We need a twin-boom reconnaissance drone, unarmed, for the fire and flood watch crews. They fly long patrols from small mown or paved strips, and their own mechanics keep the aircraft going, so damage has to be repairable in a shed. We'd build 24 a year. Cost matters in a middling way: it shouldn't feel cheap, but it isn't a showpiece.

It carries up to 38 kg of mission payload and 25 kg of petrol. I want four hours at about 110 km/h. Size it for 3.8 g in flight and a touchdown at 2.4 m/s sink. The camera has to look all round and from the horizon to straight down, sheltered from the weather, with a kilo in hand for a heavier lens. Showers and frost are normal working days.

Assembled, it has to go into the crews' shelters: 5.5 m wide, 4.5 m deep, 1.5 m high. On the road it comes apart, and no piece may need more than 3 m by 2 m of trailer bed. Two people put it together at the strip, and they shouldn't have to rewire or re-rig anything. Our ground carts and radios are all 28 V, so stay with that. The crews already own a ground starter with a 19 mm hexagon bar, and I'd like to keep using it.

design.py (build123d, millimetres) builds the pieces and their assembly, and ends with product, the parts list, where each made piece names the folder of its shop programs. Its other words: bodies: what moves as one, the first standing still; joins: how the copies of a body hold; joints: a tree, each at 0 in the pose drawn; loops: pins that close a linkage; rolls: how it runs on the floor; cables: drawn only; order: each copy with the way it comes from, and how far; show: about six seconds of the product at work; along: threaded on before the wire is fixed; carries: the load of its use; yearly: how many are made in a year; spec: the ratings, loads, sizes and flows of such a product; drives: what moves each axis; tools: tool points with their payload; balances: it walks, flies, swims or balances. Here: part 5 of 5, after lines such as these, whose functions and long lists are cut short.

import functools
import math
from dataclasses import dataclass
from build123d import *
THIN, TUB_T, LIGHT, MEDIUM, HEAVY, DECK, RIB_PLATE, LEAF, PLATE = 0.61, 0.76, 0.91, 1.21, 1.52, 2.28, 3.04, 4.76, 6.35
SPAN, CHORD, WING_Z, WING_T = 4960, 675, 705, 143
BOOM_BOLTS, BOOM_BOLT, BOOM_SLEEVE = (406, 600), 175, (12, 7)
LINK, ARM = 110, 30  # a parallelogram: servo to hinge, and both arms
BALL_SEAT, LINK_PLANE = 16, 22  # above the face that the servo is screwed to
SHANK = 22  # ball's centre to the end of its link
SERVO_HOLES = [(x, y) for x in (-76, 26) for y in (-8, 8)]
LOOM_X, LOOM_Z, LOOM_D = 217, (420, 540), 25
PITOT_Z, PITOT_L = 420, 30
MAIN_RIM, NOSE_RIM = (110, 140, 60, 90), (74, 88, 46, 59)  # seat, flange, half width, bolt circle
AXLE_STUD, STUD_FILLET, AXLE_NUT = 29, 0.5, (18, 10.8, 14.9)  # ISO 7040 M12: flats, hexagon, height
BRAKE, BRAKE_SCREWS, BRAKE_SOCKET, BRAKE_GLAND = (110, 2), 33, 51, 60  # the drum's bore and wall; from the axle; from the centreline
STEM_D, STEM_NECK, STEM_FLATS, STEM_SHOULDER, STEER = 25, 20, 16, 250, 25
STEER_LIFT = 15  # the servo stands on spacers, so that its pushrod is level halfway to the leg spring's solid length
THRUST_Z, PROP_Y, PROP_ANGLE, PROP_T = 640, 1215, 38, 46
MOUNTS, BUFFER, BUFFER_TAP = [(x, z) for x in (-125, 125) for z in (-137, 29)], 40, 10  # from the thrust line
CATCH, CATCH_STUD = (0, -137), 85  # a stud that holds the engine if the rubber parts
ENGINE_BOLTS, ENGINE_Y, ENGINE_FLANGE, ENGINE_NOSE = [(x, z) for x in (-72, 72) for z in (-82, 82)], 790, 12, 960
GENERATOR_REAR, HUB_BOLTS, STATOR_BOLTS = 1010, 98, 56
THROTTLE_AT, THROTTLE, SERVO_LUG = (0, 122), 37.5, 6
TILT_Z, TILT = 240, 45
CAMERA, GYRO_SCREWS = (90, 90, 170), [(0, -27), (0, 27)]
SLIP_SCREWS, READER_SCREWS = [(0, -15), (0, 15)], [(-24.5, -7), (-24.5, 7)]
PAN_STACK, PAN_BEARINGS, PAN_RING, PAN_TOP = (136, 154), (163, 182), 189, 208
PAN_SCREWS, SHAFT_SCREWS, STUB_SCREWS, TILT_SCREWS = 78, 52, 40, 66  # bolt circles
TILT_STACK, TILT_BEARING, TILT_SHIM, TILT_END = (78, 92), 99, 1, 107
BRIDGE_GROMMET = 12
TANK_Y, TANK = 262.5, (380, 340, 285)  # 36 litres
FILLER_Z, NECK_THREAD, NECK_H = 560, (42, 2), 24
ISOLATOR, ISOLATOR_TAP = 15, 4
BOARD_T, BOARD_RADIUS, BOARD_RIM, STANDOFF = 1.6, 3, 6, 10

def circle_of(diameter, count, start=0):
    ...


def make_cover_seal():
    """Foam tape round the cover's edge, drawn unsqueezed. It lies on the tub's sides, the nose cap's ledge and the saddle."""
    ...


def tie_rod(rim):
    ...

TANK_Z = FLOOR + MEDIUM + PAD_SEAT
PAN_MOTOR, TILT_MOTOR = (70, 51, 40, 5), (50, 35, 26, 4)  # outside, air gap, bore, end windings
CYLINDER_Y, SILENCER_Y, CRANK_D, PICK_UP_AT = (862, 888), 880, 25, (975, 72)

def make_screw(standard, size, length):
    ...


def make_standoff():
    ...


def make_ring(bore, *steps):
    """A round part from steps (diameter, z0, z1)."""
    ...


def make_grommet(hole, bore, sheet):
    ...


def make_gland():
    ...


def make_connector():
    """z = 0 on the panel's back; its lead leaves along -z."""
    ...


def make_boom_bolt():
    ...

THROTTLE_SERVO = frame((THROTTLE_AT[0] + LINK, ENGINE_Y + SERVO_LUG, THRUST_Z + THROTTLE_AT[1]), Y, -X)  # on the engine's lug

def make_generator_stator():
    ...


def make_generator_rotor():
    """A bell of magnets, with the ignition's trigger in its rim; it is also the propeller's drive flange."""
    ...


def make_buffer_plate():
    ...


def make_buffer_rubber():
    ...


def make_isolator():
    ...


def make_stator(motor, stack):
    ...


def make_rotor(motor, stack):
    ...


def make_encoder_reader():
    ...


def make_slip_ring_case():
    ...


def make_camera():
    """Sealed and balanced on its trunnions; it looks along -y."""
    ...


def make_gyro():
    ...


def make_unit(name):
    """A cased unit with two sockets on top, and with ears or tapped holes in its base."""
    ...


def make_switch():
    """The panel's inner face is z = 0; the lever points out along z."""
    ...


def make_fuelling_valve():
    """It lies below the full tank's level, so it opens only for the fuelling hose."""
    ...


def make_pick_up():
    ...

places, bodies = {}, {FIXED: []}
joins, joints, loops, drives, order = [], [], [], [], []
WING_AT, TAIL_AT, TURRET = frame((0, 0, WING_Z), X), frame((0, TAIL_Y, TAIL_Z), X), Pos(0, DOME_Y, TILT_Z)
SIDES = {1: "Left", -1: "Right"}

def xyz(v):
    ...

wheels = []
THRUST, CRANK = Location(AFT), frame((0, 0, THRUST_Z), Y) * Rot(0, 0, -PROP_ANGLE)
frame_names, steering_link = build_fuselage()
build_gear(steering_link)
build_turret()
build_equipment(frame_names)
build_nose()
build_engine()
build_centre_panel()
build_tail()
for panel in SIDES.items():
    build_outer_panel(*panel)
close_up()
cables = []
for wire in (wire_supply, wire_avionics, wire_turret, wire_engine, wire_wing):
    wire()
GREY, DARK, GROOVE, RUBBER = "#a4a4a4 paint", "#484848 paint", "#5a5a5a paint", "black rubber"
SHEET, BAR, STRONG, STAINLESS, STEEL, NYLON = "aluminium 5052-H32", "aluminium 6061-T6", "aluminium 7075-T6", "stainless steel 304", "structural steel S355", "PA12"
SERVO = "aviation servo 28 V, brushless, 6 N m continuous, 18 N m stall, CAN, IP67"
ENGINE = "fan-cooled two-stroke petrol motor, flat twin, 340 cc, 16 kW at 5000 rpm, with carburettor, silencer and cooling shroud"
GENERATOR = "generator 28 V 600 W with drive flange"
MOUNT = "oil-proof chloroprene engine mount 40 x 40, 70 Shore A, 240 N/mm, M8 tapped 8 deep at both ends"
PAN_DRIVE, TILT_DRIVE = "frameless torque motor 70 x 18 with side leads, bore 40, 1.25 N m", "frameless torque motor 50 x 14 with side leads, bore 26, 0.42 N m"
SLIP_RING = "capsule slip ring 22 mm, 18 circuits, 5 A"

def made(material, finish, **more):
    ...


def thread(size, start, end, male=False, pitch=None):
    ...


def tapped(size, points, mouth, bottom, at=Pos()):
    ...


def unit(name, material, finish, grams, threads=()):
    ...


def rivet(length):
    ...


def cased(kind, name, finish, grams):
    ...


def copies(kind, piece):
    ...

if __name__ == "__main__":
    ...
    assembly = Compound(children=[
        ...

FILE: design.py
        *copies("Crank pick-up", make_ring(0, (8, -13, 0), (12, 0, 14))),  # Crank pick-up
        *copies("Generator stator", make_generator_stator()),  # Generator stator
        *copies("Generator rotor", make_generator_rotor()),  # Generator rotor
        *copies("Mount plate", make_buffer_plate()),  # Mount plate
        *copies("Mount rubber", make_buffer_rubber()),  # Mount rubber
        *copies("Isolator", make_isolator()),  # Isolator
        *copies("Standoff", make_standoff()),  # Standoff
        *copies("Pan motor stator", make_stator(PAN_MOTOR, PAN_STACK)),  # Pan motor stator
        *copies("Pan motor rotor", make_rotor(PAN_MOTOR, PAN_STACK)),  # Pan motor rotor
        *copies("Tilt motor stator", make_stator(TILT_MOTOR, TILT_STACK)),  # Tilt motor stator
        *copies("Tilt motor rotor", make_rotor(TILT_MOTOR, TILT_STACK)),  # Tilt motor rotor
        *copies("Tilt resolver stator", make_stator(TILT_MOTOR, TILT_STACK)),  # Tilt resolver stator
        *copies("Tilt resolver rotor", make_rotor(TILT_MOTOR, TILT_STACK)),  # Tilt resolver rotor
        *copies("Pan encoder ring", make_ring(20.05, (28, PAN_RING, PAN_RING + 1), (54, PAN_RING + 1, PAN_RING + 6))),  # Pan encoder ring
        *copies("Pan encoder reader", make_encoder_reader()),  # Pan encoder reader
        *copies("Slip ring case", make_slip_ring_case()),  # Slip ring case
        *copies("Slip ring rotor", make_ring(0, (12.94, PAN_RING + 5, PAN_TOP + DECK + 26))),  # Slip ring rotor
        *copies("Camera", make_camera()),  # Camera
        *copies("Gyro", make_gyro()),  # Gyro
        *copies("Battery", make_unit("Battery")),  # Battery
        *copies("Attitude unit", make_unit("Attitude unit")),  # Attitude unit
        *copies("Air data unit", make_unit("Air data unit")),  # Air data unit
        *copies("Command receiver", make_unit("Command receiver")),  # Command receiver
        *copies("Video transmitter", make_unit("Video transmitter")),  # Video transmitter
        *copies("Turret drive", make_unit("Turret drive")),  # Turret drive
        *copies("Regulator", make_unit("Regulator")),  # Regulator
        *copies("Ignition unit", make_unit("Ignition unit")),  # Ignition unit
        *copies("Fuel valve", make_unit("Fuel valve")),  # Fuel valve
        *copies("Fuel filter", make_unit("Fuel filter")),  # Fuel filter
        *copies("Fuel pump", make_unit("Fuel pump")),  # Fuel pump
        *copies("Switch", make_switch()),  # Switch
        *copies("Cart socket", make_ring(0, (28, 0, 3), (24, 3, 12), (20, -14, 0), (15, -24, -14))),  # Cart socket
        *copies("Aerial", make_ring(0, (32, 0, 25), (12, -16, 0))),  # Aerial
        *copies("Wing plug", make_connector()),  # Wing plug
        *copies("Cable gland", make_gland()),  # Cable gland
        *copies("Loom grommet", make_grommet(LOOM_D, 19, MEDIUM)),  # Loom grommet
        *copies("Bridge grommet", make_grommet(BRIDGE_GROMMET, 8, DECK)),  # Bridge grommet
        *copies("Cover seal", make_cover_seal()),  # Cover seal
        *copies("Vent outlet", make_ring(4, (18, 0, 4), (12, -14, 0), (7, -24, -14))),  # Vent outlet
        *copies("Fuel union", make_ring(4, (7, 4, 18), (18, 0, 4), (12, -14, 0), (7, -28, -14))),  # Fuel union
        *copies("Static port", make_ring(1.5, (16, 0, 1), (12, -10, 0), (4, -20, -10))),  # Static port
        *copies("Fuelling valve", make_fuelling_valve()),  # Fuelling valve
        *copies("Fuel pick-up", make_pick_up()),  # Fuel pick-up
        *copies("Pitot probe", make_ring(3, (8.1, 0, PITOT_L))),  # Pitot probe
        *copies("Main tie rod", make_ring(0, (5, -tie_rod(MAIN_RIM), 0))),  # Main tie rod
        *copies("Nose tie rod", make_ring(0, (5, -tie_rod(NOSE_RIM), 0))),  # Nose tie rod
        *copies("Boom bolt", make_boom_bolt()),  # Boom bolt
        *copies("Large washer M6", make_ring(6.4, (18, 0, 1.6))),  # Large washer M6
        *copies("Catch washer", make_ring(8.4, (40, 0, 1.5))),  # Catch washer
        *copies("Washer M4", make_ring(4.3, (9, 0, 0.8))),  # Washer M4
        *copies("Washer M6", make_ring(6.4, (12, 0, 1.6))),  # Washer M6
        *copies("Catch stud", make_ring(0, (8, -CATCH_STUD, 0))),  # Catch stud
        *copies("Button screw M3x6", make_screw("ISO7380", 3, 6)),  # Button screw M3x6
        *copies("Button screw M3x8", make_screw("ISO7380", 3, 8)),  # Button screw M3x8
        *copies("Button screw M4x5", make_screw("ISO7380", 4, 5)),  # Button screw M4x5
        *copies("Button screw M4x6", make_screw("ISO7380", 4, 6)),  # Button screw M4x6
        *copies("Button screw M4x8", make_screw("ISO7380", 4, 8)),  # Button screw M4x8
        *copies("Button screw M4x10", make_screw("ISO7380", 4, 10)),  # Button screw M4x10
        *copies("Button screw M5x8", make_screw("ISO7380", 5, 8)),  # Button screw M5x8
        *copies("Button screw M5x14", make_screw("ISO7380", 5, 14)),  # Button screw M5x14
        *copies("Button screw M6x10", make_screw("ISO7380", 6, 10)),  # Button screw M6x10
        *copies("Button screw M10x20", make_screw("ISO7380", 10, 20)),  # Button screw M10x20
        *copies("Cap screw M4x8", make_screw("ISO4762", 4, 8)),  # Cap screw M4x8
        *copies("Cap screw M4x10", make_screw("ISO4762", 4, 10)),  # Cap screw M4x10
        *copies("Cap screw M4x12", make_screw("ISO4762", 4, 12)),  # Cap screw M4x12
        *copies("Cap screw M4x16", make_screw("ISO4762", 4, 16)),  # Cap screw M4x16
        *copies("Cap screw M4x25", make_screw("ISO4762", 4, 25)),  # Cap screw M4x25
        *copies("Cap screw M4x30", make_screw("ISO4762", 4, 30)),  # Cap screw M4x30
        *copies("Cap screw M5x10", make_screw("ISO4762", 5, 10)),  # Cap screw M5x10
        *copies("Cap screw M5x20", make_screw("ISO4762", 5, 20)),  # Cap screw M5x20
        *copies("Cap screw M6x20", make_screw("ISO4762", 6, 20)),  # Cap screw M6x20
        *copies("Cap screw M6x50", make_screw("ISO4762", 6, 50)),  # Cap screw M6x50
        *copies("Cap screw M6x65", make_screw("ISO4762", 6, 65)),  # Cap screw M6x65
        *copies("Cap screw M6x90", make_screw("ISO4762", 6, 90)),  # Cap screw M6x90
        *copies("Cap screw M6x120", make_screw("ISO4762", 6, 120)),  # Cap screw M6x120
        *copies("Cap screw M8x10", make_screw("ISO4762", 8, 10)),  # Cap screw M8x10
        *copies("Cap screw M8x14", make_screw("ISO4762", 8, 14)),  # Cap screw M8x14
        *copies("Cap screw M8x20", make_screw("ISO4762", 8, 20)),  # Cap screw M8x20
        *copies("Cap screw M8x25", make_screw("ISO4762", 8, 25)),  # Cap screw M8x25
        *copies("Cap screw M8x80", make_screw("ISO4762", 8, 80)),  # Cap screw M8x80
        *copies("Cap screw M10x20", make_screw("ISO4762", 10, 20)),  # Cap screw M10x20
        *copies("Cap screw M10x25", make_screw("ISO4762", 10, 25)),  # Cap screw M10x25
    ])

PIECES = {
    "Tub": made(SHEET, GREY),
    "Lower longeron": made(SHEET, "aluminium"),
    "Gear post": made(SHEET, "aluminium"),
    "Upper longeron": made(BAR, "aluminium"),
    "Nose frame": made(SHEET, "aluminium"),
    "Frame": made(SHEET, "aluminium"),
    "Firewall": made(STAINLESS, "stainless steel"),
    "Firewall seal": made("silicone", "#a0402c rubber"),
    "Cover": made("ABS", GREY),
    "Front cover bow": made(NYLON, "white plastic"),
    "Cover bow": made(NYLON, "white plastic"),
    "Nose cap": made(NYLON, GREY),
    "Upper cowl": made(NYLON, GREY),
    "Lower cowl": made(NYLON, GREY),
    "Cowl fairing": made(NYLON, GREY),
    "Saddle": made(NYLON, GREY),
    "Centre upper skin": made(SHEET, GREY),
    "Centre lower skin": made(SHEET, GREY),
    "Centre stringer": made(SHEET, "aluminium"),
    "Short centre stringer": made(SHEET, "aluminium"),
    "Outer stringer": made(SHEET, "aluminium"),
    "Short outer stringer": made(SHEET, "aluminium"),
    "Centre spar": made(BAR, "aluminium"),
    "Outer spar": made(BAR, "aluminium"),
    "Nut block": made(BAR, "aluminium"),
    "Tongue pad": made(NYLON, "white plastic"),
    "Centre rear spar": made(BAR, "aluminium"),
    "Outer rear spar": made(BAR, "aluminium"),
    "Dowel nose": made(NYLON, "white plastic"),
    "Centre rib": made(BAR, "aluminium"),
    "Brace rib": made(BAR, "aluminium"),
    "Outer rib": made("plywood", "birch"),
    "Closing rib": made("plywood", GROOVE),
    "Aileron rib": made("plywood", "birch"),
    "Boom rib": made(BAR, "aluminium"),
    "Outer boom rib": made(BAR, "aluminium"),
    "Boom brace": made(SHEET, "aluminium"),
    "Boom nut plate": made(BAR, "aluminium"),
    "Root rib": made(BAR, "aluminium"),
    "Wing bush": made(STRONG, "aluminium"),
    "Hatch": made(SHEET, GREY),
    "Hatch doubler": made(BAR, "aluminium"),
    "Groove floor": made(NYLON, GREY),
    "Left upper skin": made(SHEET, GREY),
    "Left lower skin": made(SHEET, GREY),
    "Left aileron spar": made(SHEET, GREY),
    "Left tip cap": made(NYLON, GREY),
    "Left aileron horn block": made(NYLON, GREY),
    "Left aileron end block": made(NYLON, GREY),
    "Left fin spar": made(SHEET, GREY),
    "Left fin skin": made(SHEET, GREY),
    "Left tail fitting": made(NYLON, GREY),
    "Left rudder horn block": made(NYLON, GREY),
    "Left rudder end block": made(NYLON, GREY),
    "Right upper skin": made(SHEET, GREY),
    "Right lower skin": made(SHEET, GREY),
    "Right aileron spar": made(SHEET, GREY),
    "Right tip cap": made(NYLON, GREY),
    "Right aileron horn block": made(NYLON, GREY),
    "Right aileron end block": made(NYLON, GREY),
    "Right fin spar": made(SHEET, GREY),
    "Right fin skin": made(SHEET, GREY),
    "Right tail fitting": made(NYLON, GREY),
    "Right rudder horn block": made(NYLON, GREY),
    "Right rudder end block": made(NYLON, GREY),
    "Elevator horn block": made(NYLON, GREY),
    "Elevator end block": made(NYLON, GREY),
    "Aileron middle block": made(NYLON, GREY),
    "Aileron nose skin": made(SHEET, GREY),
    "Aileron back skin": made(SHEET, GREY),
    "Aileron hinge pin": made(STAINLESS, "stainless steel"),
    "Elevator middle block": made(NYLON, GREY),
    "Elevator nose skin": made(SHEET, GREY),
    "Elevator back skin": made(SHEET, GREY),
    "Elevator hinge pin": made(STAINLESS, "stainless steel"),
    "Rudder middle block": made(NYLON, GREY),
    "Rudder nose skin": made(SHEET, GREY),
    "Rudder back skin": made(SHEET, GREY),
    "Rudder hinge pin": made(STAINLESS, "stainless steel"),
    "Servo leaf": made(BAR, "aluminium"),
    "Hinge leaf": made(BAR, "aluminium"),
    "Tailplane spar": made(SHEET, GREY),
    "Tailplane skin": made(SHEET, GREY),
    "Tailplane rib": made("plywood", "birch"),
    "Fin rib": made("plywood", "birch"),
    "Fin core": made(NYLON, "white plastic"),
    "Fin nut plate": made(BAR, "aluminium"),
    "Fin cap": made(NYLON, GREY),
    "Boom": made(BAR, GREY),
    "Boom strap": made(BAR, GREY),
    "Boom bulkhead": made(BAR, "aluminium"),
    "Boom point": made(NYLON, GREY),
    "Boom sleeve": made(STRONG, "aluminium"),
    "Main bearing spacer": made(BAR, "aluminium"),
    "Nose bearing spacer": made(BAR, "aluminium"),
    "Nose axle collar": made(BAR, "aluminium"),
    "Pan bearing spacer": made(BAR, "aluminium"),
    "Engine spacer": made(BAR, "aluminium"),
    "Gear beam sleeve": made(BAR, "aluminium"),
    "Nose beam sleeve": made(BAR, "aluminium"),
    "Gear bow": made(STRONG, GREY),
    "Gear beam": made(BAR, "aluminium"),
    "Main rim": made(BAR, GREY),
    "Hub cap": made(NYLON, GREY),
    "Nose rim": made(BAR, GREY),
    "Main axle": made("alloy steel 42CrMo4", "zinc steel"),
    "Nose axle": made("alloy steel 42CrMo4", "zinc steel"),
    "Nose fork": made(STEEL, DARK),
    "Nose stem": made(STEEL, DARK),
    "Steering arm": made(BAR, "aluminium"),
    "Nose post": made(BAR, "aluminium"),
    "Post doubler": made(BAR, "aluminium"),
    "Nose deck": made(SHEET, "aluminium"),
    "Nose beam": made(BAR, "aluminium"),
    "Trim weight": made("mild steel S235", "zinc steel"),
    "Engine plate": made(SHEET, "aluminium"),
    "Engine carrier": made(BAR, "aluminium"),
    "Propeller hub": made(STRONG, "aluminium"),
    "Propeller": made("beech", DARK),
    "Clamp plate": made(BAR, DARK),
    "Dome": made("acrylic", "#8c8c8c clear"),

    "Dome ring": made(SHEET, GREY),
    "Dome gasket": made("foam", RUBBER),
    "Dome nut ring": made(BAR, "aluminium"),
    "Turret bridge": made(SHEET, "aluminium"),
    "Bridge cheek": made(SHEET, "aluminium"),
    "Pan housing": made(BAR, "aluminium"),
    "Pan shaft": made(STRONG, "aluminium"),
    "Yoke": made(SHEET, GREY),
    "Tilt housing": made(BAR, GREY),
    "Stub shaft": made(STRONG, "aluminium"),
    "Tilt stop": made(BAR, "aluminium"),
    "Tank pan": made(SHEET, "aluminium"),
    "Tank lid": made(SHEET, "aluminium"),
    "Tank baffle": made(SHEET, "aluminium"),
    "Tank stiffener": made(SHEET, "aluminium"),
    "Tank neck": made(BAR, "aluminium"),
    "Tank pad": made("foam", RUBBER),
    "Tank strap": made(SHEET, "aluminium"),
    "Battery tray": made(SHEET, "aluminium"),
    "Avionics tray": made(SHEET, "aluminium"),
    "Power board": made("FR4", "green"),
    "Flight board": made("FR4", "green"),
    "Main axle collar": made(BAR, "aluminium"),
    "Servo case": unit(SERVO, "aluminium", "black anodised aluminium", 330),
    "Servo output": unit(SERVO, "stainless steel", "steel", 30, tapped(4, [(ARM, 0)], BALL_SEAT, BALL_SEAT - 6)),
    "Servo spacer": unit(f"aluminium round spacer M4 x {STEER_LIFT}, plain, outside 8", "aluminium", "aluminium", 1.45),
    "Ball link eye": unit("ball link rod end M4, bore 4", "aluminium", "aluminium", 4, [thread(4, (SHANK, 0, 0), (SHANK - 14, 0, 0))]),
    "Ball link ball": unit("ball link rod end M4, bore 4", "bearing steel", "chrome", 2),
    "Pushrod": {"bought": "ROD M4x90"},
    "Nut M3": {"bought": "ISO4032 M3"},
    "Nut M4": {"bought": "ISO4032 M4"},
    "Lock nut M4": {"bought": "ISO10511 M4"},
    "Lock nut M5": {"bought": "ISO7040 M5"},
    "Lock nut M6": {"bought": "ISO7040 M6"},
    "Lock nut M8": {"bought": "ISO7040 M8"},
    "Lock nut M12": {"bought": "ISO7040 M12"},
    "Axle nut": unit("nylon-insert lock nut ISO 7040 M12, full height, class 10", "steel", "zinc steel", 17, tapped(12, [(0, 0)], 0, AXLE_NUT[2])),
    "Panel nut": {"bought": "ISO4035 M12x1"},
    "Gland nut": unit("brass lock nut M12 x 1.5 for a cable gland", "brass", "nickel", 1.5, [thread(12, (0, 0, 0), (0, 0, 2.8), pitch=1.5)]),
    "Plug nut": unit("brass panel nut M16 x 1.5", "brass", "nickel", 2.8, [thread(16, (0, 0, 0), (0, 0, 3), pitch=1.5)]),
    "Socket nut": unit("plastic panel nut M20 x 1", "PA6", "black plastic", 1, [thread(20, (0, 0, 0), (0, 0, 4), pitch=1)]),
    "Shaft nut": unit("bearing lock nut KM4, M20 x 1", "steel", "zinc steel", 19, [thread(20, (0, 0, 0), (0, 0, 6), pitch=1)]),
    "Washer M10": {"bought": "ISO7089 M10"},
    "Washer M12": {"bought": "ISO7089 M12"},
    "Washer M24": {"bought": "ISO7089 M24"},
    "Shim ring": unit("shim ring 20 x 24 x 1", "steel", "steel", 1),
    "Wave washer": {**unit("wave washer for a 24 mm bearing seat, free height 2, 25 N at 1 mm", "spring steel", "blackened steel", 0.3), "flexible": True},
    "Crank washer": unit("large washer ISO 7093 M10", "steel", "zinc steel", 12),
    "Grub screw": {"bought": "ISO4026 M5x8"},
    "Tapping screw": {"bought": "TAPPING 4.2x13"},
    "Insert M5": {"bought": "INSERT M5x8"},
    "Insert M6": {"bought": "INSERT M6x10"},
    "Clinch nut M5": {"bought": "CLINCH M5"},
    "Clinch nut M6": {"bought": "CLINCH M6"},
    "Frame rivet": rivet(6),
    "Firewall rivet": rivet(6),
    "Engine plate rivet": {**unit("stainless dome-head blind rivet ISO 15983 3.2 x 8 with its mandrel", "stainless steel", GREY, 0.8), "set": True},  # set wet, in the firewall's sealant
    "Deck rivet": rivet(8),
    "Longeron rivet": rivet(6),
    "Boom rivet": rivet(6),
    "Hinge bush": unit("flanged plain bush 4 x 5.5 x 4, flange 9.5, plastic", "filled PA6", "dark grey plastic", 0.12),
    "Leg bush": unit("flanged plain bush 25 x 28 x 21.5, flange 35, plastic", "filled PA6", "dark grey plastic", 4.6),
    "Leg spring": unit("cellular polyurethane spring 44 x 27, 56 long free, 2.2 kN at half its length", "polyurethane foam", "#6e6a5c rubber", 35),
    "Bearing 6003 inner ring": {"bought": "BEARING 6003"},
    "Bearing 6003 outer ring": {"bought": "BEARING 6003"},
    "Bearing 6805 inner ring": {"bought": "BEARING 6805"},
    "Bearing 6805 outer ring": {"bought": "BEARING 6805"},
    "Bearing 6802 inner ring": {"bought": "BEARING 6802"},
    "Bearing 6802 outer ring": {"bought": "BEARING 6802"},
    "Main tyre": unit("foam-filled balloon tyre 296 x 160", "rubber", RUBBER, 1300),
    "Nose tyre": unit("foam-filled tyre 222 x 124", "rubber", RUBBER, 750),
    "Brake": unit("electric drum brake 110 x 15 with its CAN driver, 28 V 1 A, 45 N m", "aluminium", "black anodised aluminium", 230, tapped(6, [(sign * BRAKE_SCREWS, 0) for sign in (-1, 1)], 0, 13)),
    "Brake drum": unit("pressed brake drum 110 x 15", "steel", "blackened steel", 270),
    "Position light": unit("flush position light 28 V 3 W, smoked lens", "PC", "#1c1c1c plastic", 90),
    "Engine": unit(ENGINE, "aluminium", "aluminium", 7900, [*tapped(4, SERVO_HOLES, 0, -SERVO_LUG, THROTTLE_SERVO * Rot(0, 0, 180)), *tapped(5, circle_of(STATOR_BOLTS, 3), ENGINE_NOSE, ENGINE_NOSE - 14, THRUST), thread(8, (0, PICK_UP_AT[0], THRUST_Z + PICK_UP_AT[1]), (0, PICK_UP_AT[0], THRUST_Z + PICK_UP_AT[1] - 8), pitch=1)]),
    "Crankshaft": unit(ENGINE, "steel", "steel", 690, tapped(10, [(0, 0)], GENERATOR_REAR - 0.5, GENERATOR_REAR - 26.5)),
    "Cooling fan": unit(ENGINE, "aluminium", "aluminium", 300),
    "Cooling shroud": unit(ENGINE, "aluminium", "black anodised aluminium", 830),
    "Throttle lever": unit(ENGINE, "steel", "zinc steel", 40, tapped(4, [(ARM, 0)], 0, -6)),
    "Crank pick-up": unit("Hall crank pick-up M8 x 1, 5 V", "stainless steel", "stainless steel", 15, [thread(8, (0, 0, 0), (0, 0, -13), True, 1)]),
    "Generator stator": unit(GENERATOR, "laminated steel and copper", "copper", 750),
    "Generator rotor": unit(GENERATOR, "steel", "blackened steel", 850, tapped(8, circle_of(HUB_BOLTS, 4, 45), GENERATOR_REAR, ENGINE_NOSE + 35)),
    "Mount plate": unit(MOUNT, "zinc steel", "zinc steel", 22, tapped(8, [(0, 0)], 0, BUFFER_TAP)),
    "Mount rubber": unit(MOUNT, "rubber", RUBBER, 50),
    "Isolator": unit("rubber buffer mount 15 x 15 M4, two tapped holes", "rubber between steel plates", RUBBER, 8, tapped(4, [(0, 0)], 0, ISOLATOR_TAP) + tapped(4, [(0, 0)], ISOLATOR, ISOLATOR - ISOLATOR_TAP)),
    "Standoff": unit("hexagon standoff M3 x 10, female-female, 5.5 across flats, brass", "brass", "brass", 1.8, tapped(3, [(0, 0)], 0, 5) + tapped(3, [(0, 0)], STANDOFF, 5)),
    "Pan motor stator": unit(PAN_DRIVE, "laminated steel and copper", "copper", 273),
    "Pan motor rotor": unit(PAN_DRIVE, "steel and magnets", "nickel", 112),
    "Tilt motor stator": unit(TILT_DRIVE, "laminated steel and copper", "copper", 114),
    "Tilt motor rotor": unit(TILT_DRIVE, "steel and magnets", "nickel", 49),
    "Tilt resolver stator": unit("frameless resolver 50 x 14, bore 26", "laminated steel and copper", "steel", 105),
    "Tilt resolver rotor": unit("frameless resolver 50 x 14, bore 26", "laminated steel and copper", "steel", 42),
    "Pan encoder ring": unit("magnetic encoder ring 54, bore 20, absolute", "steel", "blackened steel", 70),
    "Pan encoder reader": unit("magnetic encoder read head 5 V, 18 bit", "aluminium", "black plastic", 10, tapped(3, READER_SCREWS, PAN_TOP, PAN_TOP - 7)),
    "Slip ring case": unit(SLIP_RING, "PA6", "black plastic", 30),
    "Slip ring rotor": unit(SLIP_RING, "PA6", "black plastic", 10),
    "Camera": unit("daylight zoom television camera 28 V 15 W, sealed", "aluminium", "black anodised aluminium", 1900, [t for side in SIDES for t in tapped(4, circle_of(STUB_SCREWS, 3), side * CAMERA[0] / 2, side * (CAMERA[0] / 2 - 9), Plane.YZ.location)] + tapped(4, GYRO_SCREWS, CAMERA[1] / 2, CAMERA[1] / 2 - 8)),
    "Gyro": unit("two-axis rate gyro 5 V", "aluminium", "gold", 60),
    "Battery": cased("Battery", "lithium iron phosphate battery 25.6 V 20 Ah with protection board, thermistor and 40 A fuse", "blue plastic", 5200),
    "Attitude unit": cased("Attitude unit", "attitude and heading unit 5 V 1 W, gyros and compass", "red paint", 170),
    "Air data unit": cased("Air data unit", "air data unit 5 V, pitot and static pressure", "black plastic", 90),
    "Command receiver": cased("Command receiver", "command receiver 28 V 4 W", "aluminium", 320),
    "Video transmitter": cased("Video transmitter", "video and telemetry transmitter 28 V 45 W", "black anodised aluminium", 480),
    "Turret drive": cased("Turret drive", "two-axis servo drive 28 V, 10 A an axis, CAN", "black anodised aluminium", 280),
    "Regulator": cased("Regulator", "generator regulator 28 V 25 A", "aluminium", 480),
    "Ignition unit": cased("Ignition unit", "twin capacitor ignition unit 28 V with pick-up and stop inputs", "black plastic", 220),
    "Fuel valve": cased("Fuel valve", "solenoid fuel valve 28 V 5 W, normally shut", "brass", 130),
    "Fuel filter": cased("Fuel filter", "fuel filter 30 micron", "aluminium", 70),
    "Fuel pump": cased("Fuel pump", "electric fuel pump 28 V 15 W", "steel", 260),
    "Switch": unit("toggle switch M12, on-off, 28 V 40 A", "PA6", "black plastic", 35, [thread(12, (0, 0, 0), (0, 0, 10), True, 1)]),
    "Cart socket": unit("panel socket M20 x 1, 28 V 25 A, 2 recessed contacts, with sealing cap", "PA6", "black plastic", 30, [thread(20, (0, 0, 0), (0, 0, -14), True, 1)]),
    "Aerial": unit("low-profile aerial 25 mm high with M12 base", "PA6", GREY, 30, [thread(12, (0, 0, 0), (0, 0, -16), True, 1)]),
    "Wing plug": unit("circular connector M12 A, 5 pins, panel, rear mount, 60 V, 4 A", "brass", "nickel", 20, [thread(16, (0, 0, 0), (0, 0, 10), True, 1.5)]),
    "Cable gland": unit("nickel-plated firewall gland M12 x 1.5 for 3 to 6.5 mm", "brass", "nickel", 14.8, [thread(12, (0, 0, 0), (0, 0, -6), True, 1.5)]),
    "Loom grommet": {**unit("rubber grommet 25 x 19 for thin sheet", "rubber", RUBBER, 2.5), "flexible": True},
    "Bridge grommet": {**unit("rubber grommet 12 x 8 for thin sheet", "rubber", RUBBER, 0.9), "flexible": True},
    "Cover seal": unit("self-adhesive EPDM foam tape 12 x 3", "foam", "#8a8a8a rubber", 18),
    "Vent outlet": unit("bulkhead hose nipple M12, bore 4", "aluminium", "aluminium", 8, [thread(12, (0, 0, 0), (0, 0, -14), True, 1)]),
    "Fuel union": unit("bulkhead hose union M12, bore 4", "stainless steel", "stainless steel", 22, [thread(12, (0, 0, 0), (0, 0, -14), True, 1)]),
    "Static port": unit("flush static port M12 with hose nipple", "aluminium", GREY, 4, [thread(12, (0, 0, 0), (0, 0, -10), True, 1)]),
    "Fuelling valve": unit("self-closing fuelling valve M42 x 2 with its seal and dust cap", "aluminium", GREY, 110, [thread(NECK_THREAD[0], (0, 0, 0), (0, 0, -16), True, NECK_THREAD[1])]),
    "Fuel pick-up": unit("fuel pick-up M42 x 2 with its seal, vent and level probe", "aluminium", "aluminium", 170, [thread(NECK_THREAD[0], (0, 0, 0), (0, 0, -16), True, NECK_THREAD[1])]),
    "Pitot probe": unit("flush pitot probe 8 mm", "stainless steel", "stainless steel", 10),
    "Main tie rod": {"bought": f"ROD M5x{tie_rod(MAIN_RIM)}"},
    "Nose tie rod": {"bought": f"ROD M5x{tie_rod(NOSE_RIM)}"},
    "Boom bolt": unit(f"close-tolerance cap screw M6 x {BOOM_BOLT}, ground shank, class 10.9", "steel", "zinc steel", 41, [thread(6, (0, 0, 8 - BOOM_BOLT), (0, 0, -BOOM_BOLT), True)]),
    "Large washer M6": unit("large washer ISO 7093 M6", "steel", "zinc steel", 2.8),
    "Catch washer": unit("penny washer M8, 40 x 1.5", "steel", "zinc steel", 14),
    "Washer M4": {"bought": "ISO7089 M4", "finish": GREY},
    "Washer M6": {"bought": "ISO7089 M6"},
    "Catch stud": {"bought": f"ROD M8x{CATCH_STUD}"},
    "Button screw M3x6": {"bought": "ISO7380 M3x6", "finish": GREY},
    "Button screw M3x8": {"bought": "ISO7380 M3x8", "finish": GREY},
    "Button screw M4x5": {"bought": "ISO7380 M4x5", "finish": GREY},
    "Button screw M4x6": {"bought": "ISO7380 M4x6", "finish": GREY},
    "Button screw M4x8": {"bought": "ISO7380 M4x8", "finish": GREY},
    "Button screw M4x10": {"bought": "ISO7380 M4x10", "finish": GREY},
    "Button screw M5x8": {"bought": "ISO7380 M5x8", "finish": GREY},
    "Button screw M5x14": {"bought": "ISO7380 M5x14", "finish": GREY},
    "Button screw M6x10": {"bought": "ISO7380 M6x10", "finish": GREY},
    "Button screw M10x20": {"bought": "ISO7380 M10x20", "finish": GREY},
    "Cap screw M4x8": {"bought": "ISO4762 M4x8"},
    "Cap screw M4x10": {"bought": "ISO4762 M4x10"},
    "Cap screw M4x12": {"bought": "ISO4762 M4x12"},
    "Cap screw M4x16": {"bought": "ISO4762 M4x16"},
    "Cap screw M4x25": {"bought": "ISO4762 M4x25"},
    "Cap screw M4x30": {"bought": "ISO4762 M4x30"},
    "Cap screw M5x10": {"bought": "ISO4762 M5x10"},
    "Cap screw M5x20": {"bought": "ISO4762 M5x20"},
    "Cap screw M6x20": {"bought": "ISO4762 M6x20"},
    "Cap screw M6x50": {"bought": "ISO4762 M6x50"},
    "Cap screw M6x65": {"bought": "ISO4762 M6x65"},
    "Cap screw M6x90": {"bought": "ISO4762 M6x90"},
    "Cap screw M6x120": {"bought": "ISO4762 M6x120"},
    "Cap screw M8x10": {"bought": "ISO4762 M8x10"},
    "Cap screw M8x14": {"bought": "ISO4762 M8x14"},
    "Cap screw M8x20": {"bought": "ISO4762 M8x20"},
    "Cap screw M8x25": {"bought": "ISO4762 M8x25"},
    "Cap screw M8x80": {"bought": "ISO4762 M8x80"},
    "Cap screw M10x20": {"bought": "ISO4762 M10x20"},
    "Cap screw M10x25": {"bought": "ISO4762 M10x25"},
}

product = {
    "name": "Twin-boom reconnaissance aircraft",
    "yearly": 24,
    "pieces": {kind: entry if "bought" in entry else {"folder": kind.lower().replace(" ", "_"), **entry} for kind, entry in PIECES.items()},
    "bodies": bodies,
    "joins": joins,
    "joints": joints,
    "loops": loops,
    "drives": drives,
    "tools": [{"on": "Camera-1", "at": xyz(TURRET.position), "payload_kg": 1}],  # a heavier lens, balanced on the axes; the aircraft's payload is under "carries"
    "balances": True,
    "rolls": {"along": [0, -1, 0], "wheels": wheels},
    "cables": cables,
    "order": order,
    "show": [
        {"move": {"propeller": 720, "throttle": -THROTTLE, "left aileron": 20, "right aileron": -20, "elevator": 22}, "seconds": 1},
        {"move": {"propeller": 1800, "left aileron": -20, "right aileron": 20, "elevator": -22, "left rudder": 20, "right rudder": 20, "steering": STEER}, "seconds": 1},
        {"move": {"propeller": 2880, "left aileron": 0, "right aileron": 0, "elevator": 0, "left rudder": -20, "right rudder": -20, "steering": -STEER}, "seconds": 1},
        {"move": {"propeller": 4320, "throttle": THROTTLE, "left rudder": 0, "right rudder": 0, "steering": 0, "pan": 90, "tilt": -TILT}, "seconds": 1},
        {"move": {"propeller": 7920, "roll": 1500, "elevator": 15, "pan": 360, "tilt": TILT}, "seconds": 2},
    ],
    "carries": [{"on": ["Nose deck-1"], "newtons": 373}, {"on": ["Tank pan-1"], "newtons": 245}],  # 38 kg of payload at most, 25 kg of fuel; sized for 3.8 g in flight
    "spec": {"size": [SPAN, 4060, 1305], "grams": 103000, "volts": 28, "flows": [{"of": "petrol", "bar": 0.2, "in": [-10, TANK_Y, TANK_Z + 8], "out": [-10, TANK_Y, TANK_Z + TANK[2] + NECK_H + 20], "bore": 4}]},
}
